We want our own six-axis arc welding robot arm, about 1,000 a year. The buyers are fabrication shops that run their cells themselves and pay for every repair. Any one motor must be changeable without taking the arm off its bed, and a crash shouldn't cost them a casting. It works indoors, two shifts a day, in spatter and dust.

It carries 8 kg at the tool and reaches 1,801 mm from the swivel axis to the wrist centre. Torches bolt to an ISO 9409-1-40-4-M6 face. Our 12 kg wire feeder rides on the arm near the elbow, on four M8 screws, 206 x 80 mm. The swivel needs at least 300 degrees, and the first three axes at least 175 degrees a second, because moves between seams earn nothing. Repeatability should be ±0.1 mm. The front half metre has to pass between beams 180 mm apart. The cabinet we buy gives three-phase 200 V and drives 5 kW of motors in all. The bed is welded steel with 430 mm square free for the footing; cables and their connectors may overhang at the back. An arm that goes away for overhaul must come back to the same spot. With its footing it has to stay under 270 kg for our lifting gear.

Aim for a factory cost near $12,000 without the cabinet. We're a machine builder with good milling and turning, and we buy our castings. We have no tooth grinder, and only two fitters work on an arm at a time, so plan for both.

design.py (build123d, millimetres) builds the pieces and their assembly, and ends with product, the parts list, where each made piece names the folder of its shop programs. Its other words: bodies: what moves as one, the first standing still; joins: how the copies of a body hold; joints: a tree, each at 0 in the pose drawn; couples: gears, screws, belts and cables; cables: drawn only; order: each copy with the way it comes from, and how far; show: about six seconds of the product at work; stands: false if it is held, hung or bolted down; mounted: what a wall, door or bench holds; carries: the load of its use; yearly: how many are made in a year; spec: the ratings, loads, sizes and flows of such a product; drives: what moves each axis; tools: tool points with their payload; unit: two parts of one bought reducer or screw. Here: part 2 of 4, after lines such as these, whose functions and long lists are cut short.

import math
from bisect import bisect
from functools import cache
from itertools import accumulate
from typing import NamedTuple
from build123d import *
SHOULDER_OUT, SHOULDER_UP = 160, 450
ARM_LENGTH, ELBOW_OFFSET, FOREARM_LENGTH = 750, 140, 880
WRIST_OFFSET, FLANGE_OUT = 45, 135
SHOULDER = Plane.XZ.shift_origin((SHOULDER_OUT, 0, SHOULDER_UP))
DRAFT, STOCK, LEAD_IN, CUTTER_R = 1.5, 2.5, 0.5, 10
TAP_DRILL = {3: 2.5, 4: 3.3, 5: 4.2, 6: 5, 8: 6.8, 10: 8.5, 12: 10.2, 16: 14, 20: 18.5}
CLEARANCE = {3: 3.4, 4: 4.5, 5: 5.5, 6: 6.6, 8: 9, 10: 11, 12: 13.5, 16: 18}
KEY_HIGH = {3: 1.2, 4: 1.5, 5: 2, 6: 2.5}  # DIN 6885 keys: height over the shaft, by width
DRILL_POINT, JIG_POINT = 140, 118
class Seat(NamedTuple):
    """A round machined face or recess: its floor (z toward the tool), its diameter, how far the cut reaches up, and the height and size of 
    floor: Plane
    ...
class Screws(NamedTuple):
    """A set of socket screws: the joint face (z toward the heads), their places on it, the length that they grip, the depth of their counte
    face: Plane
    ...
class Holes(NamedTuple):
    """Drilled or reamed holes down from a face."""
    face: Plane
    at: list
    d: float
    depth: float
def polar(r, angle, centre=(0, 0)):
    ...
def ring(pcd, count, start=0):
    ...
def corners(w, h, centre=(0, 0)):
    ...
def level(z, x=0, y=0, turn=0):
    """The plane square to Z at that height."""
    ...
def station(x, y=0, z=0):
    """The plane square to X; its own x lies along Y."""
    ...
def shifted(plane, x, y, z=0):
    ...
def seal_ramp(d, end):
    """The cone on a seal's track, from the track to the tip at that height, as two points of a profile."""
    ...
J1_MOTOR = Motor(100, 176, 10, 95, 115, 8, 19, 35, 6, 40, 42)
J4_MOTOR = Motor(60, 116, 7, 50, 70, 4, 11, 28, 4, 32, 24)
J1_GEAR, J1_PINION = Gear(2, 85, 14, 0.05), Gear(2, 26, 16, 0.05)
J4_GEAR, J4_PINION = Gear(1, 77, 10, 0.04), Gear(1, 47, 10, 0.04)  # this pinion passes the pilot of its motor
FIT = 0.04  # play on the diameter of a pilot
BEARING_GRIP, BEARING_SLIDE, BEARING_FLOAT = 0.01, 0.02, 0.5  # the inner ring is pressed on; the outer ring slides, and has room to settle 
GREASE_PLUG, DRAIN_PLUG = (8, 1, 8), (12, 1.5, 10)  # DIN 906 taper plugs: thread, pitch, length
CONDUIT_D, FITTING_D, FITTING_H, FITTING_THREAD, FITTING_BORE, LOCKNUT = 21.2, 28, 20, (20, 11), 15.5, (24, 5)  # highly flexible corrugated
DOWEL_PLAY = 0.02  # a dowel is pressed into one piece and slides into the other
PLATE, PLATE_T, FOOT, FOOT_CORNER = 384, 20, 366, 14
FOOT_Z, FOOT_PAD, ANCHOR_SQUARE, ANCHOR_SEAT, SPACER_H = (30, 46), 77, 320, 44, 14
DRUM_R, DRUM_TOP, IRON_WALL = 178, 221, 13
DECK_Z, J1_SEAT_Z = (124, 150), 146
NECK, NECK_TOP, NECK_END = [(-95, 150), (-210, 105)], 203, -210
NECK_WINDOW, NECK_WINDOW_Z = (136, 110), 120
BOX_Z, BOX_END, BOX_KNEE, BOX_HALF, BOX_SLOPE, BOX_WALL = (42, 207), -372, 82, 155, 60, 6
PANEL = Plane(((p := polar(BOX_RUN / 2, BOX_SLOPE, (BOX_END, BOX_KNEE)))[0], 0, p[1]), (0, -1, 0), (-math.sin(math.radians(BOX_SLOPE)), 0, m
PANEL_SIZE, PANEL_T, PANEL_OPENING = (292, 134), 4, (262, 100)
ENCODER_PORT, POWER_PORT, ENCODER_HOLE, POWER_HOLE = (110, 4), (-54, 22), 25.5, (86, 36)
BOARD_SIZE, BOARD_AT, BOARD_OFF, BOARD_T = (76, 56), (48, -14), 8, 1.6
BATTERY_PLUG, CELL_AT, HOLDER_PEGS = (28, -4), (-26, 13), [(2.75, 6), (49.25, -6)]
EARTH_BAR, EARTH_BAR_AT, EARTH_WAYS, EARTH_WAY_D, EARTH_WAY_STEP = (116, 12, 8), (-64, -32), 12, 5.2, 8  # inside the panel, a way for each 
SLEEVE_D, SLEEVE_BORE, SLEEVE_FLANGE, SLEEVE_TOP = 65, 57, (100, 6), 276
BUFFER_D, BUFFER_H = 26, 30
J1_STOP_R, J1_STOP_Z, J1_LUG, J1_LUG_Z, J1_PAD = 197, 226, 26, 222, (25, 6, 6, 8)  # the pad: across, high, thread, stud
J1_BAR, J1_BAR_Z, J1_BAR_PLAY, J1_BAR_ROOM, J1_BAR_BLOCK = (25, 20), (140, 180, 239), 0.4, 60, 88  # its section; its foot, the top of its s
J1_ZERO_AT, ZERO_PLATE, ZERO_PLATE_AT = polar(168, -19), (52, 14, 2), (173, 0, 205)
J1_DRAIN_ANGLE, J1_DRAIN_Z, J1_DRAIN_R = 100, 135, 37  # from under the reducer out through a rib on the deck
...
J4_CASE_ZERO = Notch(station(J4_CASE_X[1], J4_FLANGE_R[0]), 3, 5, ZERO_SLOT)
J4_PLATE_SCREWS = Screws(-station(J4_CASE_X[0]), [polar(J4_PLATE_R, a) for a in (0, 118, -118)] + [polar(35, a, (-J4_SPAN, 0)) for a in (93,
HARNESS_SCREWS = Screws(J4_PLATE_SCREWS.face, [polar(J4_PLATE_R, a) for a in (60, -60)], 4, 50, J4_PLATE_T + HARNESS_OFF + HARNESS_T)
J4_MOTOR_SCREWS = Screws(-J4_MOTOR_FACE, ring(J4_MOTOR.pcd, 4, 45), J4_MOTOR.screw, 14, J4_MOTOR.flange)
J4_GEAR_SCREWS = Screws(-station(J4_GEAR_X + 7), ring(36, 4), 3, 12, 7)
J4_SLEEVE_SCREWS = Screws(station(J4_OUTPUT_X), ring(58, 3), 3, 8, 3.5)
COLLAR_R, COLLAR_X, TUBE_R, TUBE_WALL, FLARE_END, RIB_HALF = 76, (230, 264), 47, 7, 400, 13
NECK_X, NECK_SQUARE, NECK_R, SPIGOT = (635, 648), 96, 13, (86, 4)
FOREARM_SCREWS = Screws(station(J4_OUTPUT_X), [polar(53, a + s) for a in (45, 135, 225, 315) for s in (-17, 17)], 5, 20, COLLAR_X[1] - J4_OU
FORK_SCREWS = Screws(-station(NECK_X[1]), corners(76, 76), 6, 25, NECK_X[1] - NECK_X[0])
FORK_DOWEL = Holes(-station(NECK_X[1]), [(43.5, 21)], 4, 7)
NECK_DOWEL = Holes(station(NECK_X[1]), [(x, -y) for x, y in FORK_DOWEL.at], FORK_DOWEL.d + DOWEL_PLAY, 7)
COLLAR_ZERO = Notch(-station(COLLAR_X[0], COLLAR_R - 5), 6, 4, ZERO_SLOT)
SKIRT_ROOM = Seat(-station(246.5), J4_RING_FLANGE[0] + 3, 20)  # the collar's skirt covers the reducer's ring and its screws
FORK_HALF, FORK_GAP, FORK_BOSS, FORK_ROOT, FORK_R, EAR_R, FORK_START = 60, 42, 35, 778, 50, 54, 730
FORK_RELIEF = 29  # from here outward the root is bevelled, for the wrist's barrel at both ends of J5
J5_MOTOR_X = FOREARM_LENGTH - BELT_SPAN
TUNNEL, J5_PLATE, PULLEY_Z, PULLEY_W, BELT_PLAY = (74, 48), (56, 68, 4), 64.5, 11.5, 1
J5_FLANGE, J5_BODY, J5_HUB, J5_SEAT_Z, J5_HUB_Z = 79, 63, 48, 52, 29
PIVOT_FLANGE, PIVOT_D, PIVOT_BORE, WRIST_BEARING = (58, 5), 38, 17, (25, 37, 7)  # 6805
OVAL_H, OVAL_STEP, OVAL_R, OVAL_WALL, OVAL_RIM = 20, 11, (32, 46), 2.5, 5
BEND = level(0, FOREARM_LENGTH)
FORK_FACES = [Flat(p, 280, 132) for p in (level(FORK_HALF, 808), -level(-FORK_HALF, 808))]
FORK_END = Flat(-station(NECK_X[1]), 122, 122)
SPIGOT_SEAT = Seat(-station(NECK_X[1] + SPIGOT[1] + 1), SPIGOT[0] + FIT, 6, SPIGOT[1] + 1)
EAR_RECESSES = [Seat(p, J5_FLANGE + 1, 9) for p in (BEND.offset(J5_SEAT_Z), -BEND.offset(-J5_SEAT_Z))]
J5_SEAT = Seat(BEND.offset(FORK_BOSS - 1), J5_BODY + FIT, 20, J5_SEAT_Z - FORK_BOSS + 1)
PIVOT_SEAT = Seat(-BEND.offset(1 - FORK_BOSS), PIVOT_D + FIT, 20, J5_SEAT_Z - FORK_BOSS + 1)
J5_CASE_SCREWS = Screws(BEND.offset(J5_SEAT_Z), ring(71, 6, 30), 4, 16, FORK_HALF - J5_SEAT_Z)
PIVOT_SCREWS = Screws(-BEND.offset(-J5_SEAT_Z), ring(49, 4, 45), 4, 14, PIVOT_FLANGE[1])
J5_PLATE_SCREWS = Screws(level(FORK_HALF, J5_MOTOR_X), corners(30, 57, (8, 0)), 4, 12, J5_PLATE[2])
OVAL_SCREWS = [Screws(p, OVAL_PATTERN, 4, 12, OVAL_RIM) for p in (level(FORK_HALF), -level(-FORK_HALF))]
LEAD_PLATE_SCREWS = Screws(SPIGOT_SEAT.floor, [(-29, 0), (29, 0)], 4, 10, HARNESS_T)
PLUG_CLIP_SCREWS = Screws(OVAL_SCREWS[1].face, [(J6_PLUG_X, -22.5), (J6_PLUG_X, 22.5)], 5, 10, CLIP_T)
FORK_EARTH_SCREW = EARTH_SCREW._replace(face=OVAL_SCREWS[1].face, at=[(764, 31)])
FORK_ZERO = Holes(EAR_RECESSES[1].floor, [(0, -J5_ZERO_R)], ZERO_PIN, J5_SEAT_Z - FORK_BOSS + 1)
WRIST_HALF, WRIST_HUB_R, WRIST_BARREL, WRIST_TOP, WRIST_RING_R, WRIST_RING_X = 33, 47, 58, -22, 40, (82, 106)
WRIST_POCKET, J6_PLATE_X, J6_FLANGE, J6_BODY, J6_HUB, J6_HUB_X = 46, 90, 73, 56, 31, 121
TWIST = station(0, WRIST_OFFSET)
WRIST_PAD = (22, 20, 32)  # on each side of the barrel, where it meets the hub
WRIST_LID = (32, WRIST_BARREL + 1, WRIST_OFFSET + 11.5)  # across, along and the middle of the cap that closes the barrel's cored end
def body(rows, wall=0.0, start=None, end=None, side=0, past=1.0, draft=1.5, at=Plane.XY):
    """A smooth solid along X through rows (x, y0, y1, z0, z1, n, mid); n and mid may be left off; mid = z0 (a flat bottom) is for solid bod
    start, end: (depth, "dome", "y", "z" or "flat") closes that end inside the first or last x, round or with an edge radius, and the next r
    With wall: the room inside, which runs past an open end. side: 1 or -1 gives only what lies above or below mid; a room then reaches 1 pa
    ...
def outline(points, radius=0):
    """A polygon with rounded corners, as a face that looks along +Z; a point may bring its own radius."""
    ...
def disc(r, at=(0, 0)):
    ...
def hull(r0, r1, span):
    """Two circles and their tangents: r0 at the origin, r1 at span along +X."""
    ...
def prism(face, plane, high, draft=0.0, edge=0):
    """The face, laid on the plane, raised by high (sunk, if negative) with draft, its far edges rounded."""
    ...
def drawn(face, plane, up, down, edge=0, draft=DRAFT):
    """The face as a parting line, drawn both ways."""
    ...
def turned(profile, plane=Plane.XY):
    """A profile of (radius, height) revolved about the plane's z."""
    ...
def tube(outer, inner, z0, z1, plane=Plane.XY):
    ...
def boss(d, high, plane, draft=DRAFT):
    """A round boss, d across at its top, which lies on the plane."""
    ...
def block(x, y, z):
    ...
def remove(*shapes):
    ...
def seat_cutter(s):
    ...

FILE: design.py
def bore(*seats):
    remove(*map(seat_cutter, seats))


def face_off(*flats):
    remove(*(prism(outline(corners(f.w, f.h), CUTTER_R), f.floor, f.high) for f in flats))


def point(d, angle=DRILL_POINT):
    """The length of a drill's point."""
    return d / 2 / math.tan(math.radians(angle / 2))


def holes(sets, profile):
    """A hole of that profile at each place of each set."""
    remove(*(turned(profile(s), shifted(s.face, *p)) for s in sets for p in s.at))


def clearance_holes(*sets):
    def profile(s):
        r, seat = CLEARANCE[s.d] / 2, s.counterbore / 2
        top = [(r, s.grip), (seat, s.grip), (seat, s.grip + s.sunk + 0.5), (0, s.grip + s.sunk + 0.5)] if s.sunk else [(r, s.grip + 1), (0, s.grip + 1)]
        return [(0, -0.5), (r, -0.5), *top]

    holes(sets, profile)


def tapped_holes(*sets, through=0):
    """Blind, with the drill's point under the thread, or through a wall of that thickness."""

    def profile(s):
        r, core = s.d / 2, TAP_DRILL[s.d] / 2
        foot = [(r, -through - 1), (0, -through - 1)] if through else [(r, -s.thread), (core, -s.thread), (core, -s.drilled), (0, -s.drilled - point(2 * core))]
        return [(0, 1), (r, 1), *foot]

    holes(sets, profile)


def drilled_holes(*sets):
    holes(sets, lambda h: [(0, 1), (h.d / 2, 1), (h.d / 2, -h.depth), (0, -h.depth - point(h.d))])


def grease_way(way_out, plug=GREASE_PLUG):
    """A long hole, tapped at its mouth for that plug."""
    r, thread = plug[0] / 2, plug[2] + 2 * plug[1]
    holes([way_out], lambda h: [(0, 1), (r, 1), (r, -thread), (h.d / 2, -thread), (h.d / 2, -h.depth), (0, -h.depth - point(h.d, JIG_POINT))])


def notches(*slots):
    remove(*(prism(hull(n.wide / 2, n.wide / 2, n.run), n.face.offset(1), -1 - n.depth) for n in slots))


def moved_to(screws, face):
    """The same screws, seen from a piece with an origin of its own."""
    return screws._replace(face=face)


# ================================================================ castings as poured: some give their outside and their room, the turret comes whole
def neck_outline(inset, end):
    (x0, y0), (_, y1) = NECK
    return outline([(0, inset - y0 + 10), (0, y0 - inset - 10), (x0, y0 - inset), (end, y1 - inset), (end, inset - y1), (x0, inset - y0)], 8)


@cache
def base_casting():
    half, slope = FOOT / 2, math.tan(math.radians(1))
    foot = outline([(i * a, j * b) for i, j, way in ((1, 1, 1), (-1, 1, -1), (-1, -1, 1), (1, -1, -1)) for a, b in [(half, half - FOOT_CORNER), (half - FOOT_CORNER, half)][::way]], 6)
    top, cup = DRUM_R - (DRUM_TOP - FOOT_Z[1]) * slope, DRUM_R - IRON_WALL - 4
    with BuildPart() as outside:
        add(prism(foot, level(FOOT_Z[0]), FOOT_Z[1] - FOOT_Z[0], DRAFT, 3))
        add(prism(foot, level(FOOT_Z[0]), PLATE_T - STOCK - FOOT_Z[0], DRAFT))
        for turn in (0, 90):  # the foot stands on its four corners
            remove(prism(outline(corners(FOOT + 20, FOOT - 2 * FOOT_PAD)), level(FOOT_Z[0], turn=turn), -20, -3))
        add(turned([(0, FOOT_Z[1] - 1), (DRUM_R + 3, FOOT_Z[1] - 1), (DRUM_R + 2.5, FOOT_Z[1] + 1), (DRUM_R + 0.7, FOOT_Z[1] + 3), (DRUM_R, FOOT_Z[1] + 7), (top, DRUM_TOP - 2), (top - 2, DRUM_TOP), (0, DRUM_TOP)]))
        add(prism(neck_outline(0, NECK_END - STOCK - 8), level(FOOT_Z[0]), NECK_TOP - FOOT_Z[0], 1, 4) & block((NECK_END - STOCK, 0), (-200, 200), (0, 300)))  # a core forms its end
        remove(turned([(0, DECK_Z[1]), (96, DECK_Z[1]), (112, DECK_Z[1] - 12), (cup - 6, DECK_Z[1] - 12), (cup, DECK_Z[1] - 6), (cup + 2.5, DRUM_TOP + 1), (0, DRUM_TOP + 1)]))
        add(prism(outline(corners(80, 24, (130, 0))), level(DECK_Z[1] - 14, turn=J1_DRAIN_ANGLE), 10, 10))  # rib for the drain
    under, wall = DECK_Z[0] - STOCK, DRUM_R - IRON_WALL
    with BuildPart() as room:
        add(turned([(0, -10), (wall - 0.5, -10), (wall + 1, FOOT_Z[0]), (wall - 2, under - 2), (wall - 10, under + 5), (92, under + 5), (79, under), (30, under), (29, DECK_Z[1] + 20), (0, DECK_Z[1] + 20)]))
        add(prism(neck_outline(IRON_WALL + 6, NECK_END + 14), level(FOOT_Z[0] + 12), NECK_TOP - FOOT_Z[0] - 32, 1, 5) & block((-300, -60), (-200, 200), (0, 300)) - tube(2 * DRUM_R - 2, 0, under + 3, DRUM_TOP) - tube(2 * wall - 50, 0, 0, DRUM_TOP))
        remove(prism(outline(corners(40, J1_BAR_BLOCK, (J1_BAR_FLOOR - 4, 0)), 8), level(J1_BAR_Z[0]), 50))  # the block that holds the swivel's stop bar
        sill = NECK_WINDOW_Z - NECK_WINDOW[1] / 2
        add(prism(outline(corners(NECK_WINDOW[0], J1_BAR_Z[0] - sill), 16), station(NECK_END + 20, 0, (J1_BAR_Z[0] + sill) / 2), -55))
        remove(boss(14, 48, shifted(BUNDLE_CLIP_SCREW.face, *BUNDLE_CLIP_SCREW.at[0]), 3))
    return outside.part, room.part


def box_outline(inset, stock):
    """The connector box from the side; the sloping wall is thicker, for its threads."""
    slope = stock - 2.2 * inset
    rear, front, low, high = BOX_END + inset, NECK_END + stock - 1.4 * inset, BOX_Z[0] + inset, BOX_Z[1] - inset
    x, z = polar(slope, BOX_SLOPE + 90, (BOX_END, BOX_KNEE))
    rise = math.tan(math.radians(BOX_SLOPE))
    return outline([(front, low), (front, high), (x + (high - z) / rise, high), (rear, z + (rear - x) * rise), (rear, low)], 6)


@cache
def box_casting():
    with BuildPart() as outside:
        add(drawn(box_outline(0, 2 * STOCK), Plane.XZ, BOX_HALF, BOX_HALF, 4, 1))
    with BuildPart() as room:
        add(drawn(box_outline(BOX_WALL, 0), Plane.XZ, BOX_HALF - BOX_WALL, BOX_HALF - BOX_WALL, 3, 0.5))
        add(prism(outline(corners(*PANEL_OPENING), 12), PANEL.offset(-18), 48))
        add(prism(outline(corners(*NECK_WINDOW), 16), station(NECK_END - 14, 0, NECK_WINDOW_Z), 44))
        remove(boss(24, 14, -level(BOX_Z[1] - 17, *BOX_EYE.at[0]), 15), *(boss(16, 3, shifted(BOX_SCREWS.face, *p, BOX_SCREWS.grip), 30) for p in BOX_SCREWS.at))
    return outside.part, room.part


def tub(r, top=SHOULDER_UP + 20):
    """The turret's wall leans forward to carry the shoulder."""
    rise = top - DISC_Z[1]
    lean = rise * math.tan(math.radians(TUB_LEAN))
    return Solid.make_loft([(level(z) * hull(r, r, span)).outer_wire() for z, span in ((DISC_Z[1], 1), (DISC_Z[1] + rise, 1 + lean))], ruled=True)


def duct(inset, top):
    """The box on the turret's conduit side, with draft from the bracket."""
    (x0, x1), root = DUCT_X, BRACKET_Y[0] + 20
    face = outline([(x0 - 2 + inset, DUCT_BOTTOM - 2 + inset), (x1 + 1.5 - inset, DUCT_BOTTOM - 2 + inset), (x1 + 1.5 - inset, top), (x0 - 2 + inset, top)], 8)
    return prism(face, Plane.XZ.offset(-root), root - DUCT_Y - inset, 1, 4)


def bracket_pocket():
    near, far = BRACKET_Y
    return prism(outline([(-52, 380), (6, 380), (36, 356), (26, 404), (-52, 404)], 6), Plane.XZ.offset(-far), far - near - BRACKET_WEB, 2)


@cache
def turret_casting():
    """Parted through the swivel axis, along the bracket: the outside draws along Y."""
    (near, far), (rear, rear_top) = BRACKET_Y, BRACKET_REAR
    duct_zone = block((DUCT_X[0], 400), (-300, near), (DISC_Z[1], 600))
    horn = prism(outline([(near, DISC_Z[1]), (220, DISC_Z[1]), (220, TUB_SIDE), (112, TUB_SIDE), (far, SHOULDER_UP), (near, SHOULDER_UP)]), station(COVER_EDGE + 2), 500)
    with BuildPart() as outside:
        add(tub(DISC_R) & horn)
        add(tub(DISC_R) & block((-300, COVER_EDGE + 2), (-300, 300), (DISC_Z[1], TUB_TOP)))
        remove(duct_zone)
        add(turned([(0, J1_FLANGE_Z - STOCK), (SKIRT_R - 1, J1_FLANGE_Z - STOCK), (SKIRT_R, DISC_Z[0] - 4), (SKIRT_R + 4, DISC_Z[0]), (DISC_R - 4, DISC_Z[0]), (DISC_R - 1.5, DISC_Z[0] + 3), (DISC_R - 1, DISC_Z[1]), (0, DISC_Z[1])]))
        remove(prism(outline([(near, DISC_Z[1]), (near, DISC_Z[1] + 1), (DUCT_Y, DISC_Z[1] + 1), (DUCT_Y, DISC_Z[1] - 3)]), station(DUCT_X[1] - 5), 100))  # draft on the bare part of the disc
        add(prism(outline([(160, -56), (SIDE_PAD_R, -SIDE_PAD_HALF), (SIDE_PAD_R, SIDE_PAD_HALF), (160, 50)], 10), level(DISC_Z[1] - 12, turn=SIDE_PAD_ANGLE), 50, 4) & prism(outline(corners(300, 44, (100, SIDE_PAD_Z))), Plane.XZ, -220, 1))  # pad on the side wall
        add(duct(0, TUB_TOP + 30) & block((-300, 300), (-300, 0), (0, TUB_TOP)))
    with BuildPart() as room:
        add(tub(DISC_R - TUB_WALL))
        remove(duct_zone)
        add(prism(outline([(DUCT_X[0] + TUB_WALL, DUCT_Y + TUB_WALL), (DUCT_X[1] - TUB_WALL, DUCT_Y + TUB_WALL), (DUCT_X[1] - TUB_WALL, near), (DUCT_X[0] + TUB_WALL, near)]), level(DUCT_BOTTOM + TUB_WALL), 100))
        add(block((-150, DUCT_X[0] + 20), (-84, near + 4), (DUCT_BOTTOM + TUB_WALL, 340)))
        remove(block((rear, 400), BRACKET_Y, (200, 600)))
    stop, (x, y, z) = J1_STOP_R + J1_PAD[0] / 2 + 0.5, J2_PAD_AT
    lug = [(160, 262), (stop - 10, 262), (stop, 252), (stop, J1_LUG_Z), (DISC_R + 2, J1_LUG_Z), (DISC_R + 2, DISC_Z[0] + 1), (160, DISC_Z[0] + 1)]
    wedge = [top := polar(36, 90 + J2_PAD_SLOPE, (x, z)), foot := polar(24, J2_PAD_SLOPE - 90, (x, z)), (foot[0], DISC_Z[1] - 8), (top[0], DISC_Z[1] - 8)]
    with BuildPart() as turret:
        add(outside.part)
        remove(room.part)
        add(drawn(outline([(rear, TUB_TOP - 20), (170, TUB_TOP - 20), (200, SHOULDER_UP), (90, 500), (rear, rear_top)], 8), Plane.XZ, -near, far))  # shoulder bracket
        add(turned([(0, -far - 1), (BRACKET_R - 4, -far - 1), (BRACKET_R, 4 - far), (BRACKET_R + 1, 0), (BRACKET_R, 1 - near), (0, 1 - near)], SHOULDER))
        add(prism(outline(corners(30, 44), 5), shifted(SHOULDER, CROWN[0], CROWN[1] - 21.5), 34, DRAFT, 3))  # lug on the crown
        add(drawn(outline([polar(v, RIM_BOSS_ANGLE + 90, polar(u, RIM_BOSS_ANGLE)) for u, v in corners(14, 40, (RIM_BOSS_R - 7, 0))], 3), SHOULDER, -near, far - 4, 0, 1))
        add(prism(outline(corners(20, 7, (rear - 2, 402)), 2), Plane.XZ, -near - 2, DRAFT))  # ledge under the sling hole
        add(prism(outline([*DUCT_ROOF, (DUCT_ROOF[-1][0], TUB_TOP - 5), (DUCT_ROOF[0][0], TUB_TOP - 5)]), Plane.XZ.offset(-DUCT_Y), 1 - TUB_WALL))
        add(boss(2 * 104, TURRET_DECK - DISC_Z[1] + 4, level(TURRET_DECK, turn=30), 15) - block((DUCT_X[1] - 2, 200), (-200, near + 2), (0, 300)))
        add(boss(98, 6, level(SEAL_BOSS_Z, turn=30), 15))
        add(prism(outline(corners(J1_MOTOR.frame + 2, J1_MOTOR.frame + 2), 12), J1_MOTOR_FACE.offset(STOCK), -30))
        add([boss(21, TUB_TOP - DISC_Z[1] + 1, level(TUB_TOP, *p), 1) for p in TURRET_COVER_SCREWS.at])
        add(boss(BUFFER_D, TUB_TOP - DISC_Z[1] + 3, level(TUB_TOP, *J2_BUFFER_AT), 1))
        add(boss(30, EYE_POST_TOP + STOCK - DISC_Z[1] + 1, EYE_SEAT.floor.offset(STOCK), 0.5))
        add(boss(TURRET_EARTH_SEAT.d - 4, 8, TURRET_EARTH_SEAT.floor.offset(STOCK)))
        add(drawn(outline(lug), Plane.XZ, J1_LUG / 2, J1_LUG / 2))  # swivel stop lug
        add([prism(outline(wedge), Plane.XZ.offset(-y), high, math.copysign(1, high)) for high in (J2_PAD[0] / 2 + 3, y - near - 2)])  # behind the shoulder's forward stop
        remove(prism(outline([(-42, SEAL_BOSS_Z), (52, SEAL_BOSS_Z), (52, 322), (0, 368), (-42, 368)], 7), Plane.XZ.offset(-near), -70))
        for window in ([(132, 258), (166, 258), (176, 284), (132, 284)], [(122, 298), (180, 298), (192, 324), (122, 324)]):
            remove(prism(outline(window, 7), Plane.XZ.offset(-near), near + 2, 2))
        remove(prism(outline(DUCT_WINDOW, 10), Plane.XZ.offset(-DUCT_Y), -TUB_WALL - 0.5, 2))
        remove(prism(outline([(129, DISC_Z[1] + 1), (142, DISC_Z[0] - 1), (190, DISC_Z[0] - 1), (190, DISC_Z[1] + 1)]), Plane.XZ.offset(78), 70, -1))  # clears the arm at full dip
        remove(turned([(0, -20), (15, -20), (14.5, 0), (16, 50), (0, 50)], shifted(Plane.XZ, -28, 428)))  # sling hole
        remove(bracket_pocket())
        remove(turned([(0, J1_FLANGE_Z - 10), (97, J1_FLANGE_Z - 10), (96, 218), (88, 219), (87, GEAR_ROOF - STOCK), (32, GEAR_ROOF - STOCK), (31, SEAL_BOSS_Z + 1), (0, SEAL_BOSS_Z + 1)]))
        remove(turned([(0, 60), (111, 60), (109, J2_SEAT_Z + 3 + STOCK), (22, J2_SEAT_Z + 3 + STOCK), (21, 0), (22, -30), (0, -30)], SHOULDER))
        remove(tube(54, 0, J1_GEAR_Z - TURRET_DECK, 5, J1_MOTOR_FACE))
    return turret.part

@cache
def arm_casting():
    low, high = J2_FLANGE_Z - STOCK, J3_FLANGE_Z - STOCK
    upper = level(0, ARM_LENGTH)
    with BuildPart() as outside:
        add(body(ARM_ROWS, start=(LOWER_HUB_R, "z"), end=(UPPER_HUB_R, "z"), draft=2.5))
        remove(body(LOWER_SCOOP, end=(30, "dome")), body(UPPER_SCOOP, start=(26, "dome")))
        add(turned([(0, low), (LOWER_RIM_R - 1, low), (LOWER_RIM_R, 68), (LOWER_RIM_R - 2, 71), (107, 72), (105, 86), (92, 96), (0, 96)]))
        add(turned([(0, high), (UPPER_RIM_R - 0.6, high), (UPPER_RIM_R, ARM_PARTING), (UPPER_RIM_R - 1, 105), (78, 108), (64, 114), (0, 114)], upper))
        add([prism(outline(corners(30, 46, (ARM_LUG_R - 15, 0)), 4), level(74, turn=a), low - 74, DRAFT) for a in ARM_LUG_ANGLES])
        add(prism(outline(corners(30, J3_LUG[1], (J3_LUG[0] - 15, 0)), 5), level(ARM_PARTING, ARM_LENGTH, turn=J3_ARM_ANGLE), high - ARM_PARTING, DRAFT))
        add([drawn(disc(12, p), level(ARM_PARTING), 46, 8, 4) for p in ARM_EARS])
        add([boss(14, 44, level(COVER_Z, *p, 45), 4) for p in ARM_COVER_SCREWS.at])
        remove(turned([(0, low - 1), (89, low - 1), (87, 90), (85, 91), (84.5, 102), (0, 102)]))
        remove(turned([(0, high - 1), (63, high - 1), (61.5, 120), (58, 121), (57, 129), (0, 129)], upper))
    with BuildPart() as room:
        add(body(ARM_ROOM_ROWS, ARM_WALL, start=(20, "flat"), end=(20, "flat"), draft=2.5))
        add([boss(ARM_OPENING_D - 1, 48, -level(60, *p)) for p in ARM_OPENINGS])
    return outside.part, room.part


@cache
def elbow_casting():
    skin = outline(ELBOW_OUTLINE)
    low, high = BARREL_Z[0] - STOCK, BARREL_Z[1]
    with BuildPart() as outside:
        add(drawn(skin, Plane.XY, ELBOW_HALF, ELBOW_HALF, 12, 1))
        add(prism(hull(*J4_FLANGE_R, J4_SPAN), Plane((ELBOW_FRONT + STOCK, ELBOW_OFFSET, 0), (0, -1, 0), (1, 0, 0)), -24))
        add(turned([(0, low), (BARREL_R - 1.5, low), (BARREL_R, 0), (BARREL_R - 1.5, high), (0, high)]))
        for u in FEEDER_PADS:
            at = FEEDER.from_local_coords((u, 0, STOCK + 1 - 16))
            add(drawn(outline(corners(FEEDER_PAD[0], 32), 4), level(0, at.X, at.Y, FEEDER_SLOPE), FEEDER_PAD[1] / 2, FEEDER_PAD[1] / 2, 3, 1))
        add(prism(outline(corners(50, 78, (183, sum(y for _, y in ELBOW_FITTINGS) / 2)), 23), level(ELBOW_HALF - 14), FITTING_FACE_Z - ELBOW_HALF + 14, 3, 4))  # conduit boss
        add(prism(outline([polar(v, J3_ZERO_ANGLE + 90, polar(u, J3_ZERO_ANGLE)) for u, v in corners(24, J3_LUG[1] + 2, (J3_LUG[0] - 10, 0))], 5), Plane.XY, high, 1))  # lug for the zero pin
        add(prism(outline([(66, -28), (160, 12), (202, 12), (202, 74), (66, 50)], 20), level(8 - ELBOW_HALF), -15, 12, 5))  # bulge on the motor side
        add(prism(outline(STOP_FIELD, 12), level(ELBOW_HALF - 2), STOP_FIELD_Z - ELBOW_HALF + 2, 20, 2))
        add([boss(J3_PIN_COLLAR[0] + 4, 6, seat.floor.offset(STOCK), 10) for seat in J3_PIN_SEATS])
        add(drawn(outline(corners(*CHIN[:2]), 4), level(0, *CHIN_AT, CHIN_SLOPE), CHIN[2] / 2, CHIN[2] / 2, 2, 1))
        add(boss(28, 4, level(ELBOW_HALF + 2, 132, 176), 20))
        remove(turned([(0, high + 1), (80, high + 1), (79, J3_SEAT_Z + 3 + STOCK), (0, J3_SEAT_Z + 3 + STOCK)]))
    w = ELBOW_WALL
    inner = outline([(ELBOW_FRONT - 17, w, 26), (ELBOW_FRONT - 17, 205, 12), (124, 205, 30), (ELBOW_REAR + 9, 136, 12), (ELBOW_REAR + 9, 31, 20), (2, -58, 20), (158, w, 40)])
    with BuildPart() as room:
        add(drawn(inner, Plane.XY, ELBOW_HALF - w, ELBOW_HALF - w, 8, 1))
        remove(turned([(0, J3_MOTOR_Z - STOCK), (62, J3_MOTOR_Z - STOCK), (67, J3_MOTOR_Z + 8), (BARREL_R - 4, J3_MOTOR_Z + 10), (BARREL_R + 2, 70), (0, 70)]))
        remove(tube(2 * BARREL_R - 4, 0, -80, 14 - ELBOW_HALF))
        add(turned([(0, low - 25), (75, low - 25), (76.5, 0), (75.5, J3_MOTOR_Z - 6), (70, J3_MOTOR_Z - STOCK), (17, J3_MOTOR_Z - STOCK), (16, 90), (0, 90)]))
        remove(*(boss(J3_PIN_BOSS, 16, -seat.floor.offset(-J3_PIN_SPIGOT[1]), 10) for seat in J3_PIN_SEATS))
        add(prism(hull(J4_BODY_R[0] + 2, J4_BODY_R[1] + 2, J4_SPAN), station(ELBOW_FRONT - 24, ELBOW_OFFSET).rotated((180, 0, 0)), 55))
        add(prism(outline(corners(*HATCH), 14), station(ELBOW_REAR + 16, HATCH_Y), -45))
        add(prism(outline([(90, -2), (157, 25), (190, 25), (190, 61), (90, 43)], 12), level(12 - ELBOW_HALF), -12, 12, 3))  # the bulge is hollow
    return outside.part, room.part


def keyhole(radii, x):
    """The outline round the J4 axis and its motor, and the plane that it lies on."""
    return hull(*radii, J4_SPAN), Plane((x, 0, 0), (0, -1, 0), (1, 0, 0))


@cache
def j4_case_casting():
    back, front = J4_CASE_X
    with BuildPart() as outside:
        add(prism(*keyhole(J4_FLANGE_R, ELBOW_FRONT - STOCK), front - ELBOW_FRONT + 2 * STOCK, 2))
        add(prism(*keyhole(J4_BODY_R, ELBOW_FRONT - STOCK), back - ELBOW_FRONT, 2))
        remove(turned([(0, back - 4), (41, back - 4), (40, 199.5), (24, 199.5), (23.3, ELBOW_FRONT - STOCK), (23.5, ELBOW_FRONT + 1), (43, ELBOW_FRONT + 1), (43.6, front + 4), (0, front + 4)], station(0)))
        remove(boss(48, 19, station(199.5, -J4_OFFSET), 2))
    return outside.part


def neck_square():
    """The flange between tube and fork, with draft on the sides that cross the parting."""
    half = NECK_SQUARE / 2
    return outline([(half + 1, 0), (half, half, NECK_R), (-half, half, NECK_R), (-half - 1, 0), (-half, -half, NECK_R), (half, -half, NECK_R)])


@cache
def forearm_casting():
    start, end, axis = COLLAR_X[0], NECK_X[1] + SPIGOT[1] + STOCK, station(0)
    with BuildPart() as flare:
        with BuildSketch():
            with BuildLine():
                Spline((COLLAR_X[1], COLLAR_R - 5), (325, 56), (FLARE_END + 20, TUBE_R - 0.5), tangents=((1, -0.27), (1, -0.03)))
                Polyline((FLARE_END + 20, TUBE_R - 0.5), (FLARE_END + 20, 0), (COLLAR_X[1], 0), (COLLAR_X[1], COLLAR_R - 5))
            make_face()
        revolve(axis=Axis.X)
        for i, j in corners(2, 2):  # four pockets for the screws leave four ribs
            remove(prism(outline([(i * RIB_HALF * 1.15, j * RIB_HALF), (i * 90, j * (RIB_HALF - 2)), (i * 90, j * 90), (i * (RIB_HALF - 2), j * 90)]), station(COLLAR_X[1] - 1), 130))
    with BuildPart() as outside:
        add(turned([(0, start - STOCK), (COLLAR_R, start - STOCK), (COLLAR_R, COLLAR_X[1] - 2), (COLLAR_R - 2, COLLAR_X[1]), (TUBE_R + 1, COLLAR_X[1]), (TUBE_R, COLLAR_X[1] + 2), (TUBE_R, end), (0, end)], axis))
        add(flare.part.solids())
        add(prism(neck_square(), station(NECK_X[0]), NECK_X[1] + STOCK - NECK_X[0]))
    bore_r = TUBE_R - TUBE_WALL - 2
    skirt, step = SKIRT_ROOM.d / 2 - STOCK, SKIRT_ROOM.floor.origin.X - STOCK
    room = turned([(0, start - 40), (skirt, start - 40), (skirt, step), (55, step), (55, J4_OUTPUT_X - STOCK), (bore_r, J4_OUTPUT_X - STOCK), (bore_r + 2, COLLAR_X[1] + 20), (bore_r + 2, NECK_X[0] - 20), (bore_r - 1, NECK_X[0]), (bore_r - 1, end + 40), (0, end + 40)], axis)
    return outside.part, room


def fork_outline(inset=0):
    """The fork's cheek from the side."""
    with BuildSketch() as sketch:
        with Locations(((FORK_START + FOREARM_LENGTH) / 2, 0)):
            SlotCenterToCenter(FOREARM_LENGTH - FORK_START, 2 * (FORK_R - inset))
        with Locations((FOREARM_LENGTH, 0)):
            Circle(EAR_R - inset)
    return sketch.sketch.face()


@cache
def fork_casting():
    plan = Plane((0, 0, 0), (1, 0, 0), (0, -1, 0))  # x along the fork, y across its cheeks
    with BuildPart() as outside:
        add(drawn(fork_outline(-1), Plane.XY, FORK_HALF + STOCK, FORK_HALF + STOCK, 0, 1))
        add(prism(neck_square(), station(NECK_X[1] - STOCK), FORK_START - NECK_X[1]))
    with BuildPart() as room:
        gap = [(FORK_ROOT, -FORK_GAP), (990, -FORK_GAP), (990, FORK_GAP), (FORK_ROOT, FORK_GAP)]
        add(prism(outline(gap, 14), plan.offset(-80), 160))
        for way in (1, -1):
            remove(boss(94, 14, Plane((FOREARM_LENGTH, 0, way * FORK_BOSS), z_dir=(0, 0, -way)), 12))
            add(prism(outline([(FORK_ROOT + 1, way * FORK_RELIEF), (FORK_ROOT + 1, way * 60), (FORK_ROOT - 40, way * 60)]), level(9 - FORK_GAP), 2 * FORK_GAP - 18))
        add(boss(J5_BODY - 9, 90, BEND.offset(90)))
        add(boss(PIVOT_D - 9, 90, -BEND.offset(-90)))
    with BuildPart() as inside:
        add(drawn(outline(corners(*TUNNEL, (J5_MOTOR_X - 4, 0)), 7), Plane.XY, 90, 90, 0, 1))
        add(prism(outline(corners(78, 96), 14), station(700), 54))
        add(turned([(0, NECK_X[1] - 35), (39, NECK_X[1] - 35), (39, 704), (0, 704)], station(0)))
        remove(*(prism(outline(corners(24, 12, (math.copysign(35, y), 0)), 5), station(NECK_X[1] + SPIGOT[1] + 1 - STOCK), 20) for y, _ in LEAD_PLATE_SCREWS.at))  # lugs for the lead plate
    return outside.part, room.part, inside.part


@cache
def wrist_casting():
    half, (ring_start, ring_end) = WRIST_BARREL / 2, WRIST_RING_X
    barrel = [(-half, -half), (half - 9, -half), (half, 9 - half), (half + 0.7, 0), (half, half - 9), (half - 9, half), (-half, half), (-half - 0.7, 0)]
    with BuildPart() as outside:
        add(turned([(0, -WRIST_HALF - STOCK), (WRIST_HUB_R - 1, -WRIST_HALF - STOCK), (WRIST_HUB_R, 0), (WRIST_HUB_R - 1, WRIST_HALF + STOCK), (0, WRIST_HALF + STOCK)]))
        add(prism(outline(barrel, 5), TWIST.offset(WRIST_TOP - STOCK), ring_start + 2 - WRIST_TOP + STOCK))
        add(drawn(outline(corners(*WRIST_PAD[:2], (WRIST_TOP + 4 + WRIST_PAD[0] / 2, WRIST_OFFSET + 3)), 3), Plane.XY, WRIST_PAD[2], WRIST_PAD[2], 1))
        add(turned([(0, ring_start - 14), (half - 1, ring_start - 14), (WRIST_RING_R - 3, ring_start - 4), (WRIST_RING_R, ring_start + 2), (WRIST_RING_R, ring_end + STOCK), (0, ring_end + STOCK)], TWIST))
    with BuildPart() as room:
        add(prism(outline(corners(WRIST_POCKET, WRIST_POCKET - 2), 9), TWIST.offset(WRIST_TOP + 8), ring_end - WRIST_TOP + 17))
        add(prism(outline(corners(22, 38), 9), station(WRIST_TOP - 20, WRIST_LID[2]), 30))
        add(turned([(0, -60), (14, -60), (14, -21), (33, -20), (36, -17), (36, 16), (33, 19), (0, 19)]))
    return outside.part, room.part


# ================================================================ made pieces
def make_floor_plate():
    half = PLATE / 2
    with BuildPart() as plate:
        with BuildSketch():
            Rectangle(2 * half, 2 * half)
            chamfer(vertices(), FOOT_CORNER)
        extrude(amount=PLATE_T)
        tapped_holes(ANCHORS, through=PLATE_T)
        drilled_holes(FOOT_DOWELS)
    return plate.part


def make_base():
    outside, room = base_casting()
    with BuildPart() as base:
        add(outside)
        remove(room)
        face_off(FOOT_FACE, NECK_FACE, ZERO_PLATE_FACE, *J1_BAR_SEATS)
        bore(DECK_FACE, J1_SEAT, SLEEVE_SEAT, J1_RING_SEAT, SLEEVE_RING_SEAT)
        clearance_holes(ANCHOR_HOLES, J1_CARRIER_SCREWS)
        tapped_holes(SLEEVE_SCREWS, EARTH_SCREW, BUNDLE_CLIP_SCREW, BOX_SCREWS, ZERO_PLATE_SCREWS, J1_BAR_SCREW)
        drilled_holes(FOOT_DOWEL_HOLE, BASE_ZERO, J1_DRAIN_PORT)
        notches(FOOT_SLOT)
        grease_way(J1_DRAIN, DRAIN_PLUG)
    return base.part


def make_j1_stop_bar():
    with BuildPart() as bar:
        with BuildSketch(level(J1_BAR_Z[0], -J1_STOP_R)):
            Rectangle(*J1_BAR)
        extrude(amount=J1_BAR_Z[2] - J1_BAR_Z[0])
        clearance_holes(J1_BAR_SCREW)
        tapped_holes(J1_PAD_STUDS[0], through=J1_BAR[1])
    return bar.part


def make_zero_plate():  # its nick points at the middle of the turret's stop lug
    long, high, thick = ZERO_PLATE
    with BuildPart() as plate:
        with BuildSketch():
            add(outline([(long / 2, high / 2, 3), (2, high / 2), (0, high / 2 - 3), (-2, high / 2), (-long / 2, high / 2, 3), (-long / 2, -high / 2, 3), (long / 2, -high / 2, 3)]))
            flat_holes(ZERO_PLATE_SCREWS)
        extrude(amount=thick, dir=(0, 0, 1))
    return plate.part


def make_connector_box():
    outside, room = box_casting()
    with BuildPart() as box:
        add(outside)
        remove(room)
        face_off(BOX_FACE, PANEL_FACE)
        clearance_holes(BOX_SCREWS)
        tapped_holes(PANEL_SCREWS, BOX_EYE)
    return box.part


def flat_holes(*sets):
    """The clearance holes of these screws in a sheet's sketch."""
    for s in sets:
        with Locations(s.at):
            Circle(CLEARANCE[s.d] / 2, mode=Mode.SUBTRACT)


BOARD_POSTS = [(BOARD_AT[0] + x, BOARD_AT[1] + y) for x, y in BOARD_SCREWS.at]
STANDOFF_HOLE = 4.2
PANEL_TAPS = [moved_to(s, level(PANEL_T)) for s in (POWER_SCREWS, ENCODER_SCREWS)]
PANEL_TAPS.append(EARTH_BAR_SCREWS._replace(face=level(PANEL_T), at=[(EARTH_BAR_AT[0] + x, EARTH_BAR_AT[1]) for x, _ in EARTH_BAR_SCREWS.at]))


def make_connector_panel():
    with BuildPart() as panel:
        with BuildSketch():
            RectangleRounded(*PANEL_SIZE, 6)
            flat_holes(PANEL_SCREWS)
            with Locations(POWER_PORT):
                RectangleRounded(*POWER_HOLE, 3, mode=Mode.SUBTRACT)
            with Locations(ENCODER_PORT):
                Circle(ENCODER_HOLE / 2, mode=Mode.SUBTRACT)
        extrude(amount=PANEL_T)
        tapped_holes(*PANEL_TAPS, through=PANEL_T)
        drilled_holes(Holes(level(PANEL_T), BOARD_POSTS, STANDOFF_HOLE, PANEL_T + 1))
    return panel.part


def make_battery_board():  # keeps the encoders' turn counts
    with BuildPart() as board:
        with BuildSketch():
            Rectangle(*BOARD_SIZE)
            with Locations(BOARD_SCREWS.at):
                Circle(1.6, mode=Mode.SUBTRACT)
            with Locations(CELL_AT), Locations(HOLDER_PEGS):
                Circle(1.3, mode=Mode.SUBTRACT)
        extrude(amount=BOARD_T)
    return board.part


SLEEVE_LENGTH = SLEEVE_TOP - DECK_Z[0]


def make_j1_sleeve():
    (flange, thick), r, bore_r = SLEEVE_FLANGE, SLEEVE_D / 2, SLEEVE_BORE / 2
    with BuildPart() as sleeve:
        add(turned([(bore_r + 1, -thick), (flange / 2, -thick), (flange / 2, 0), (r, 0), *seal_ramp(SLEEVE_D, SLEEVE_LENGTH), (bore_r + 1, SLEEVE_LENGTH), (bore_r, SLEEVE_LENGTH - 1), (bore_r, 1 - thick)]))
        clearance_holes(moved_to(SLEEVE_SCREWS, -Plane.XY))
    return sleeve.part


def teeth(gear):
    """Involute teeth, 20 degrees, the first on +X."""
    m, n, r = gear.module, gear.teeth, gear.pitch_r
    base, root = r * math.cos(math.radians(20)), r - 1.25 * m
    involute = lambda radius: math.tan(a := math.acos(min(base / radius, 1))) - a
    half = lambda radius: math.degrees((math.pi / 2 - gear.backlash / m) / n + involute(r) - involute(radius))
    low = max(base, root + 0.38 * m)
    foot = half(low) + math.degrees(0.16 * m / root)
    edges = []
    for k in range(n):
        at = lambda radius, off: polar(radius, 360 * k / n + off)
        flanks = [[at(root, way * foot), *(at(q, way * half(q)) for q in (low, (low + gear.tip_r) / 2, gear.tip_r))] for way in (-1, 1)]
        for f in flanks:
            edges += [Edge.make_line(*f[:2]), Edge.make_three_point_arc(*f[1:])]
        edges += [Edge.make_line(flanks[0][3], flanks[1][3]), Edge.make_line(flanks[1][0], at(root, 360 / n - foot))]
    face = Face(Wire(edges))
    return face if face.normal_at().Z > 0 else -face


def keyed_bore(motor, z0, z1, play=0.02):
    """The bore for that motor's shaft, with a DIN 6885 keyway toward +X."""
    remove(tube(motor.shaft + play, 0, z0, z1), block((0, motor.shaft / 2 + KEY_HIGH[motor.key] + 0.3), (-motor.key / 2 - 0.01, motor.key / 2 + 0.01), (z0, z1)))


def set_screw_hole(d, z, radius):
    remove(tube(d, 0, 0, radius + 1, Plane((0, 0, z), z_dir=(-1, 0, 0))))


J1_GEAR_BORE, J1_GEAR_PILOT, J1_GEAR_SHOULDER = 70, (84, 4), 86
J1_GEAR_VENTS = Holes(level(J1_GEAR.width), ring(140, 4, 45), 7, J1_GEAR.width + 1)  # grease passes through the web
J1_GEAR_HUB, J1_GEAR_JOURNAL = GEAR_ROOF + GEAR_BEARING[2] - J1_GEAR_Z, GEAR_BEARING[0] + BEARING_GRIP


def make_j1_gear():
    step, r = GEAR_ROOF - J1_GEAR_Z, J1_GEAR_JOURNAL / 2
    with BuildPart() as gear:
        extrude(teeth(J1_GEAR), J1_GEAR.width)
        add(turned([(0, 1), (J1_GEAR_SHOULDER / 2, 1), (J1_GEAR_SHOULDER / 2, step), (r, step), (r, J1_GEAR_HUB - LEAD_IN), (r - LEAD_IN, J1_GEAR_HUB), (0, J1_GEAR_HUB)]))
        remove(tube(J1_GEAR_BORE, 0, 0, J1_GEAR_HUB), tube(J1_GEAR_PILOT[0] + FIT, 0, 0, J1_GEAR_PILOT[1]))
        clearance_holes(moved_to(J1_GEAR_SCREWS, Plane.XY))
        drilled_holes(J1_GEAR_VENTS)
    return gear.part


PINION_HUB = {J1_PINION: (36, 12, 6), J4_PINION: (24, 8, 4)}  # diameter, length, set screw


def pinion(gear, motor):
    d, length, screw = PINION_HUB[gear]
    with BuildPart() as part:
        extrude(teeth(gear), gear.width)
        add(tube(d, 0, 1, gear.width + length))
        keyed_bore(motor, 0, gear.width + length)
        set_screw_hole(screw, gear.width + length / 2, d / 2)
    return part.part


def make_j1_pinion():
    return pinion(J1_PINION, J1_MOTOR)


def make_j4_pinion():
    return pinion(J4_PINION, J4_MOTOR)


J4_INPUT, J4_BORE = 42, 29


def make_j4_gear():
    with BuildPart() as gear:
        extrude(teeth(J4_GEAR), J4_GEAR.width)
        remove(tube(J4_BORE, 0, 0, J4_GEAR.width), tube(J4_INPUT + FIT, 0, J4_GEAR_SCREWS.grip, J4_GEAR.width))
        clearance_holes(moved_to(J4_GEAR_SCREWS, -level(J4_GEAR_SCREWS.grip)))
    return gear.part

def make_turret():
    with BuildPart() as turret:
        add(turret_casting())
        face_off(J1_MOTOR_FLAT)
        bore(SKIRT_FACE, J1_CASE_SEAT, GEAR_ROOM, GEAR_BEARING_SEAT, SLEEVE_SEAL_SEAT, SLEEVE_WAY, J1_MOTOR_SEAT, PINION_ROOM, EYE_SEAT, TURRET_EARTH_SEAT)
        bore(J2_RIM, J2_SEAT, J2_RING_SEAT, J2_SEAL_SEAT, J2_MOTOR_FLAT, J2_MOTOR_SEAT)
        clearance_holes(J2_CARRIER_SCREWS)
        tapped_holes(J1_CASE_SCREWS, J1_MOTOR_SCREWS, J2_MOTOR_SCREWS, TURRET_COVER_SCREWS, J2_BUFFER_SCREW, TURRET_EYE, CROWN_EYE, LEAD_CLIP_SCREWS, DUCT_COVER_TAPS, J2_PAD_STUD, TURRET_EARTH_SCREW)
        tapped_holes(J1_GREASE, through=TURRET_DECK - GEAR_ROOF)
        drilled_holes(*TURRET_ZEROS, J2_VENT_PORT)
        grease_way(J2_VENT)
    return turret.part


def make_turret_cover():
    near, rim = DUCT_Y + TUB_WALL + 0.5, DISC_R - 1
    start, end = (COVER_EDGE - 4, math.sqrt(rim**2 - (COVER_EDGE - 4) ** 2)), (DUCT_X[0] + 1, -math.sqrt(rim**2 - (DUCT_X[0] + 1) ** 2))
    with BuildPart() as cover:
        with BuildSketch():
            with BuildLine():
                ThreePointArc(start, (-rim, 0), end)
                Polyline(end, (end[0], near), (DUCT_X[1] - 2, near), (DUCT_X[1] - 2, BRACKET_Y[0] - 2), (BRACKET_REAR[0] - 3, BRACKET_Y[0] - 2), (BRACKET_REAR[0] - 3, 20), (start[0], 96), start)
            make_face()
            flat_holes(TURRET_COVER_SCREWS, J2_BUFFER_SCREW)
            with Locations(TURRET_FITTINGS):
                Circle(FITTING_THREAD[0] / 2 + 0.25, mode=Mode.SUBTRACT)
        extrude(amount=COVER_T, dir=(0, 0, 1))
    return cover.part


def make_duct_cover():
    left, right, low = DUCT_X[0] + 5, DUCT_X[1] - 5, DUCT_BOTTOM + 5
    with BuildPart() as cover:
        with BuildSketch():
            add(outline([(left, low), (right, low), (right, TUB_TOP), *DUCT_ROOF[2:0:-1], (left, TUB_TOP)], 5))
            flat_holes(DUCT_COVER_SCREWS)
        extrude(amount=DUCT_COVER_T, dir=(0, 0, 1))
    return cover.part


def make_upper_arm():
    outside, room = arm_casting()
    with BuildPart() as arm:
        add(outside)
        remove(room)
        bore(LOWER_FACE, J2_CASE_SEAT, UPPER_FACE, J3_CASE_SEAT)
        tapped_holes(J2_CASE_SCREWS, J3_CASE_SCREWS, ARM_COVER_SCREWS, *ARM_LUG_HOLES)
        tapped_holes(*ARM_GREASE, through=10)
        drilled_holes(*ARM_ZEROS)
    return arm.part


def flare(end):
    """The plane of the cover's underside past its lower (0) or upper (1) bend, with its origin where the bend ends."""
    way, angle = 2 * end - 1, math.radians(COVER_FLARE[end])
    r = COVER_BEND_R + ARM_COVER_T
    origin = (COVER_BENDS[end] + way * r * math.sin(angle), 0, COVER_Z + r * (1 - math.cos(angle)))
    return Plane(origin, (math.cos(angle), 0, way * math.sin(angle)), (-way * math.sin(angle), 0, math.cos(angle)))


def bend_allowance(end):
    return math.radians(COVER_FLARE[end]) * (COVER_BEND_R + 0.43 * ARM_COVER_T)


COVER_LIP = [flare(0).from_local_coords((x - COVER_BENDS[0] + bend_allowance(0), y, 0)) for x, y in COVER_OUTLINE[:2]]
CLAMP_FACES = [shifted(flare(end), *CLAMP_AT[end]) for end in (0, 1)]
CLAMP_SCREWS = [Screws(f, [(0, -CLAMP_SCREW_SPAN / 2), (0, CLAMP_SCREW_SPAN / 2)], 5, 16, ARM_COVER_T) for f in CLAMP_FACES]


def cover_blank():
    """The conduit cover, flat, with its holes."""
    with BuildSketch() as blank:
        add(outline(COVER_OUTLINE, 4))
        flat_holes(ARM_COVER_SCREWS)
        for end, (x, y) in enumerate(CLAMP_AT):
            x += COVER_BENDS[end] + (2 * end - 1) * bend_allowance(end)
            flat_holes(CLAMP_SCREWS[end]._replace(at=[(x, y + v) for _, v in CLAMP_SCREWS[end].at]))
    return blank.sketch.face()


def make_conduit_cover():
    blank = cover_blank()
    strip = lambda x0, x1: (blank & outline([(x0, -99), (x1, -99), (x1, 199), (x0, 199)])).faces()[0]
    with BuildPart() as cover:
        middle = prism(strip(*COVER_BENDS), level(COVER_Z), ARM_COVER_T)
        add(middle)
        for end, way in ((0, -1), (1, 1)):
            x = COVER_BENDS[end] + way * bend_allowance(end)
            hinge = Axis((COVER_BENDS[end], 0, COVER_Z + ARM_COVER_T + COVER_BEND_R), (0, -way, 0))
            add(Solid.revolve(middle.faces().sort_by(Axis.X)[-end], COVER_FLARE[end], hinge))
            add(prism(strip(x, x + way * 200), shifted(flare(end), -x, 0), ARM_COVER_T))
        lip = COVER_LIP[0] - COVER_LIP[1]
        with BuildSketch(Plane(COVER_LIP[1], flare(0).z_dir, lip)):
            Rectangle(2 * COVER_LIP_R, 2 * COVER_LIP_R)
            with Locations((COVER_LIP_R, COVER_LIP_R)):
                Circle(COVER_LIP_R, mode=Mode.SUBTRACT)
        extrude(amount=lip.length, both=True, mode=Mode.SUBTRACT)
    return cover.part


CLAMP_SLOT, CLAMP_SLOT_R = (CONDUIT_GAP + CONDUIT_D, CONDUIT_D - 0.8), 5  # squeezes both conduits against the cover


def make_conduit_clamp():
    long, wide, high = CLAMP_SIZE
    with BuildPart() as clamp:
        with BuildSketch(Plane.YZ):
            with Locations((0, -high / 2)):
                Rectangle(wide, high)
            with Locations((0, -CLAMP_SLOT[1] / 2 + 6)):
                RectangleRounded(CLAMP_SLOT[0], CLAMP_SLOT[1] + 12, CLAMP_SLOT_R, mode=Mode.SUBTRACT)
        extrude(amount=long / 2, both=True)
        tapped_holes(moved_to(CLAMP_SCREWS[0], Plane.XY))
    return clamp.part


def make_elbow_housing():
    outside, room = elbow_casting()
    with BuildPart() as elbow:
        add(outside)
        remove(room)
        face_off(FRONT_FACE, HATCH_FACE, *FEEDER_FACES)
        bore(J3_RIM, J3_SEAT, J3_RING_SEAT, J3_SEAL_SEAT, J3_MOTOR_FLAT, J3_MOTOR_SEAT, CAP_FACE, *J3_PIN_SEATS)
        clearance_holes(J3_CARRIER_SCREWS)
        tapped_holes(J3_MOTOR_SCREWS, CAP_SCREWS, HATCH_SCREWS, FEEDER_HOLES, J4_CASE_SCREWS, J4_THROUGH_SCREWS, ELBOW_EARTH_SCREW)
        tapped_holes(FITTING_STUDS, through=FITTING_WALL)
        drilled_holes(J4_DOWEL_HOLES, J3_VENT_PORT, ELBOW_ZERO, J3_PIN_HOLES)
        notches(J3_SLOT)
        grease_way(J3_VENT)
    return elbow.part


J3_PIN_TOP = J3_PIN_COLLAR[1] + J3_PIN_NECK[1]
J3_PIN_PULLER = Screws(level(J3_PIN_TOP), [(0, 0)], 8, 8, 0)


def stop_pin_profile():
    """The halves above and below the collar's underside, each from its free end."""
    neck, (collar, thick), spigot, deep = J3_PIN_NECK[0] / 2, J3_PIN_COLLAR, (J3_PIN_SPIGOT[0] + J3_PIN_GRIP) / 2, J3_PIN_SPIGOT[1]
    return [(neck - 1, J3_PIN_TOP), (neck, J3_PIN_TOP - 1), (neck, thick + 1), (neck + 1, thick), (collar / 2, thick), (collar / 2, 0)], [(spigot - LEAD_IN, -deep), (spigot, 2 - deep), (spigot, 0)]


def make_elbow_stop_pin():
    head, spigot = stop_pin_profile()
    with BuildPart() as pin:
        add(turned([(0, J3_PIN_TOP), *head, *spigot[::-1], (0, -J3_PIN_SPIGOT[1])]))
        tapped_holes(J3_PIN_PULLER)
    return pin.part


def dome(wall):
    """The motor cap's dome, or the room in it."""
    with BuildPart() as part:
        Cone(CAP_R[0] - wall, CAP_R[1] - wall, CAP_TOP - wall, align=(Align.CENTER, Align.CENTER, Align.MIN))
        fillet(part.edges().sort_by(Axis.Z)[-1], 12 - wall)
    return part.part


def make_motor_cap():
    with BuildPart() as cap:
        add(dome(0))
        add(tube(2 * BARREL_R - 3, 0, 0, CAP_WALL))
        remove(dome(CAP_WALL))
        clearance_holes(moved_to(CAP_SCREWS, Plane.XY))
    return cap.part


def make_hatch_cover():
    with BuildPart() as cover:
        with BuildSketch():
            RectangleRounded(90, 112, 7)
            flat_holes(HATCH_SCREWS)
        extrude(amount=HATCH_T)
    return cover.part


J4_CASE_BOLTS = moved_to(J4_CASE_SCREWS, station(ELBOW_FRONT))
J4_THROUGH_HOLES = moved_to(J4_THROUGH_SCREWS, station(ELBOW_FRONT))._replace(grip=J4_CASE_X[1] - ELBOW_FRONT)
J4_GREASE_WALL = J4_CASE_X[1] - J4_PINION_ROOM.floor.origin.X
J4_CASE_DOWELS = Holes(-station(ELBOW_FRONT), J4_DOWELS, J4_DOWEL_HOLES.d + DOWEL_PLAY, J4_CASE_X[1] - ELBOW_FRONT + 1)
J4_SHAFT_WAY = Seat(station(200), 50, 20)


def make_j4_case():
    with BuildPart() as case:
        add(j4_case_casting())
        face_off(J4_CASE_FRONT, J4_CASE_BACK)
        remove(prism(*keyhole([r + 3 for r in J4_FLANGE_R], ELBOW_FRONT), -40) - prism(*keyhole(J4_BODY_R, ELBOW_FRONT), -40))  # the flange's back
        bore(J4_SEAT, J4_RING_SEAT, J4_GEAR_ROOM, J4_PINION_ROOM, J4_HUB_ROOM, J4_SHAFT_WAY)
        clearance_holes(J4_CASE_BOLTS, J4_THROUGH_HOLES)
        tapped_holes(J4_PLATE_SCREWS, HARNESS_SCREWS, J4_RING_SCREWS)
        tapped_holes(J4_GREASE, through=J4_GREASE_WALL)
        drilled_holes(J4_CASE_DOWELS, J4_PLATE_DOWELS)
        notches(J4_CASE_ZERO)
    return case.part


J4_PLATE_SEATS = [Seat(level(-1), J4_SLEEVE[0] + 4, J4_PLATE_T + 2), Seat(level(-1, -J4_OFFSET), J4_MOTOR.pilot + FIT, J4_PLATE_T + 2)]
J4_SEAL_SEAT = Seat(level(J4_PLATE_T - J4_SEAL[2]), J4_SEAL[1], J4_SEAL[2] + 1, J4_SEAL[2])  # the sleeve pushes the seal toward its shoulder
J4_PLATE_DOWEL_HOLES = Holes(level(J4_PLATE_T), J4_PLATE_DOWELS.at, J4_PLATE_DOWELS.d + DOWEL_PLAY, J4_PLATE_T + 1)
J4_PLATE_TAPS = moved_to(J4_MOTOR_SCREWS, level(J4_PLATE_T, -J4_OFFSET))


def j4_plate_outline():
    return hull(*J4_BODY_R, J4_SPAN).rotate(Axis.Z, 180)


def make_j4_motor_plate():
    with BuildPart() as plate:
        with BuildSketch():
            add(j4_plate_outline())
            flat_holes(J4_PLATE_SCREWS, HARNESS_SCREWS)
        extrude(amount=J4_PLATE_T, dir=(0, 0, 1))
        bore(*J4_PLATE_SEATS, J4_SEAL_SEAT)
        tapped_holes(J4_PLATE_TAPS, through=J4_PLATE_T)
        drilled_holes(J4_PLATE_DOWEL_HOLES)
    return plate.part


def make_harness_plate():
    (x, y), edge, hub = HARNESS_SCREWS.at[0], 5, HARNESS_HOLE / 2 + 6
    with BuildPart() as plate:
        with BuildSketch():
            add(outline([(-hub, -10), (x - edge, -y - edge), (x + edge, -y - edge), (x + edge, y + edge), (x - edge, y + edge), (-hub, 10)], 4))
            flat_holes(HARNESS_SCREWS)
            Circle(HARNESS_HOLE / 2, mode=Mode.SUBTRACT)
        extrude(amount=HARNESS_T)
    return plate.part


def make_lead_plate():
    end, hub = LEAD_PLATE_SCREWS.at[1][0] + 5.5, HARNESS_HOLE / 2 + 5
    with BuildPart() as plate:
        with BuildSketch():
            add(outline([(end, 6), (8, hub), (-8, hub), (-end, 6), (-end, -6), (-8, -hub), (8, -hub), (end, -6)], 3))
            flat_holes(LEAD_PLATE_SCREWS)
            Circle(HARNESS_HOLE / 2, mode=Mode.SUBTRACT)
        extrude(amount=HARNESS_T, dir=(0, 0, 1))
    return plate.part


J4_SLEEVE_LENGTH, J4_SLEEVE_FLANGE = J4_OUTPUT_X - J4_SLEEVE[2], 68


def make_j4_sleeve():
    r, bore_r, thick = J4_SLEEVE[0] / 2, J4_SLEEVE[1] / 2, J4_SLEEVE_SCREWS.grip
    with BuildPart() as sleeve:
        add(turned([(bore_r + 1, -thick), (J4_SLEEVE_FLANGE / 2, -thick), (J4_SLEEVE_FLANGE / 2, 0), (r, 0), *seal_ramp(J4_SLEEVE[0], J4_SLEEVE_LENGTH), (bore_r, J4_SLEEVE_LENGTH), (bore_r, 1 - thick)]))
        clearance_holes(moved_to(J4_SLEEVE_SCREWS, -Plane.XY))
    return sleeve.part


COLLAR_FACE = Seat(-station(COLLAR_X[0]), 2 * COLLAR_R + 16, 2 * STOCK)
COLLAR_SEAT = Seat(-station(J4_OUTPUT_X), J4_OUTPUT + FIT, 7, J4_OUTPUT_X - SKIRT_ROOM.floor.origin.X)
SPIGOT_END = Seat(station(NECK_X[1] + SPIGOT[1]), 2 * TUBE_R + 4, 2 * STOCK)


def make_forearm_tube():
    outside, room = forearm_casting()
    with BuildPart() as forearm:
        add(outside)
        remove(room)
        bore(COLLAR_FACE, SKIRT_ROOM, COLLAR_SEAT, SPIGOT_END)
        r, high = SPIGOT[0] / 2, SPIGOT[1]
        remove(turned([(r - LEAD_IN, high + 1), (r - LEAD_IN, high), (r, high - LEAD_IN), (r, 0), (NECK_SQUARE, 0), (NECK_SQUARE, high + 1)], station(NECK_X[1])))
        clearance_holes(FOREARM_SCREWS, FORK_SCREWS)
        drilled_holes(NECK_DOWEL)
        notches(COLLAR_ZERO)
    return forearm.part


def make_fork():
    outside, *rooms = fork_casting()
    with BuildPart() as fork:
        add(outside)
        for room in rooms:
            remove(room)
        face_off(*FORK_FACES, FORK_END)
        bore(SPIGOT_SEAT, *EAR_RECESSES, J5_SEAT, PIVOT_SEAT)
        tapped_holes(FORK_SCREWS, J5_CASE_SCREWS, PIVOT_SCREWS, J5_PLATE_SCREWS, *OVAL_SCREWS, LEAD_PLATE_SCREWS, PLUG_CLIP_SCREWS, FORK_EARTH_SCREW)
        drilled_holes(FORK_DOWEL, FORK_ZERO)
    return fork.part


def oval_outline(inset):
    """The cover's raised middle."""
    with BuildSketch() as sketch:
        with Locations(((FORK_START + FOREARM_LENGTH) / 2, 0)):
            SlotCenterToCenter(FOREARM_LENGTH - FORK_START, 2 * (OVAL_R[0] - inset))
        with Locations((FOREARM_LENGTH, 0)):
            Circle(OVAL_R[1] - inset)
    return sketch.sketch.face()
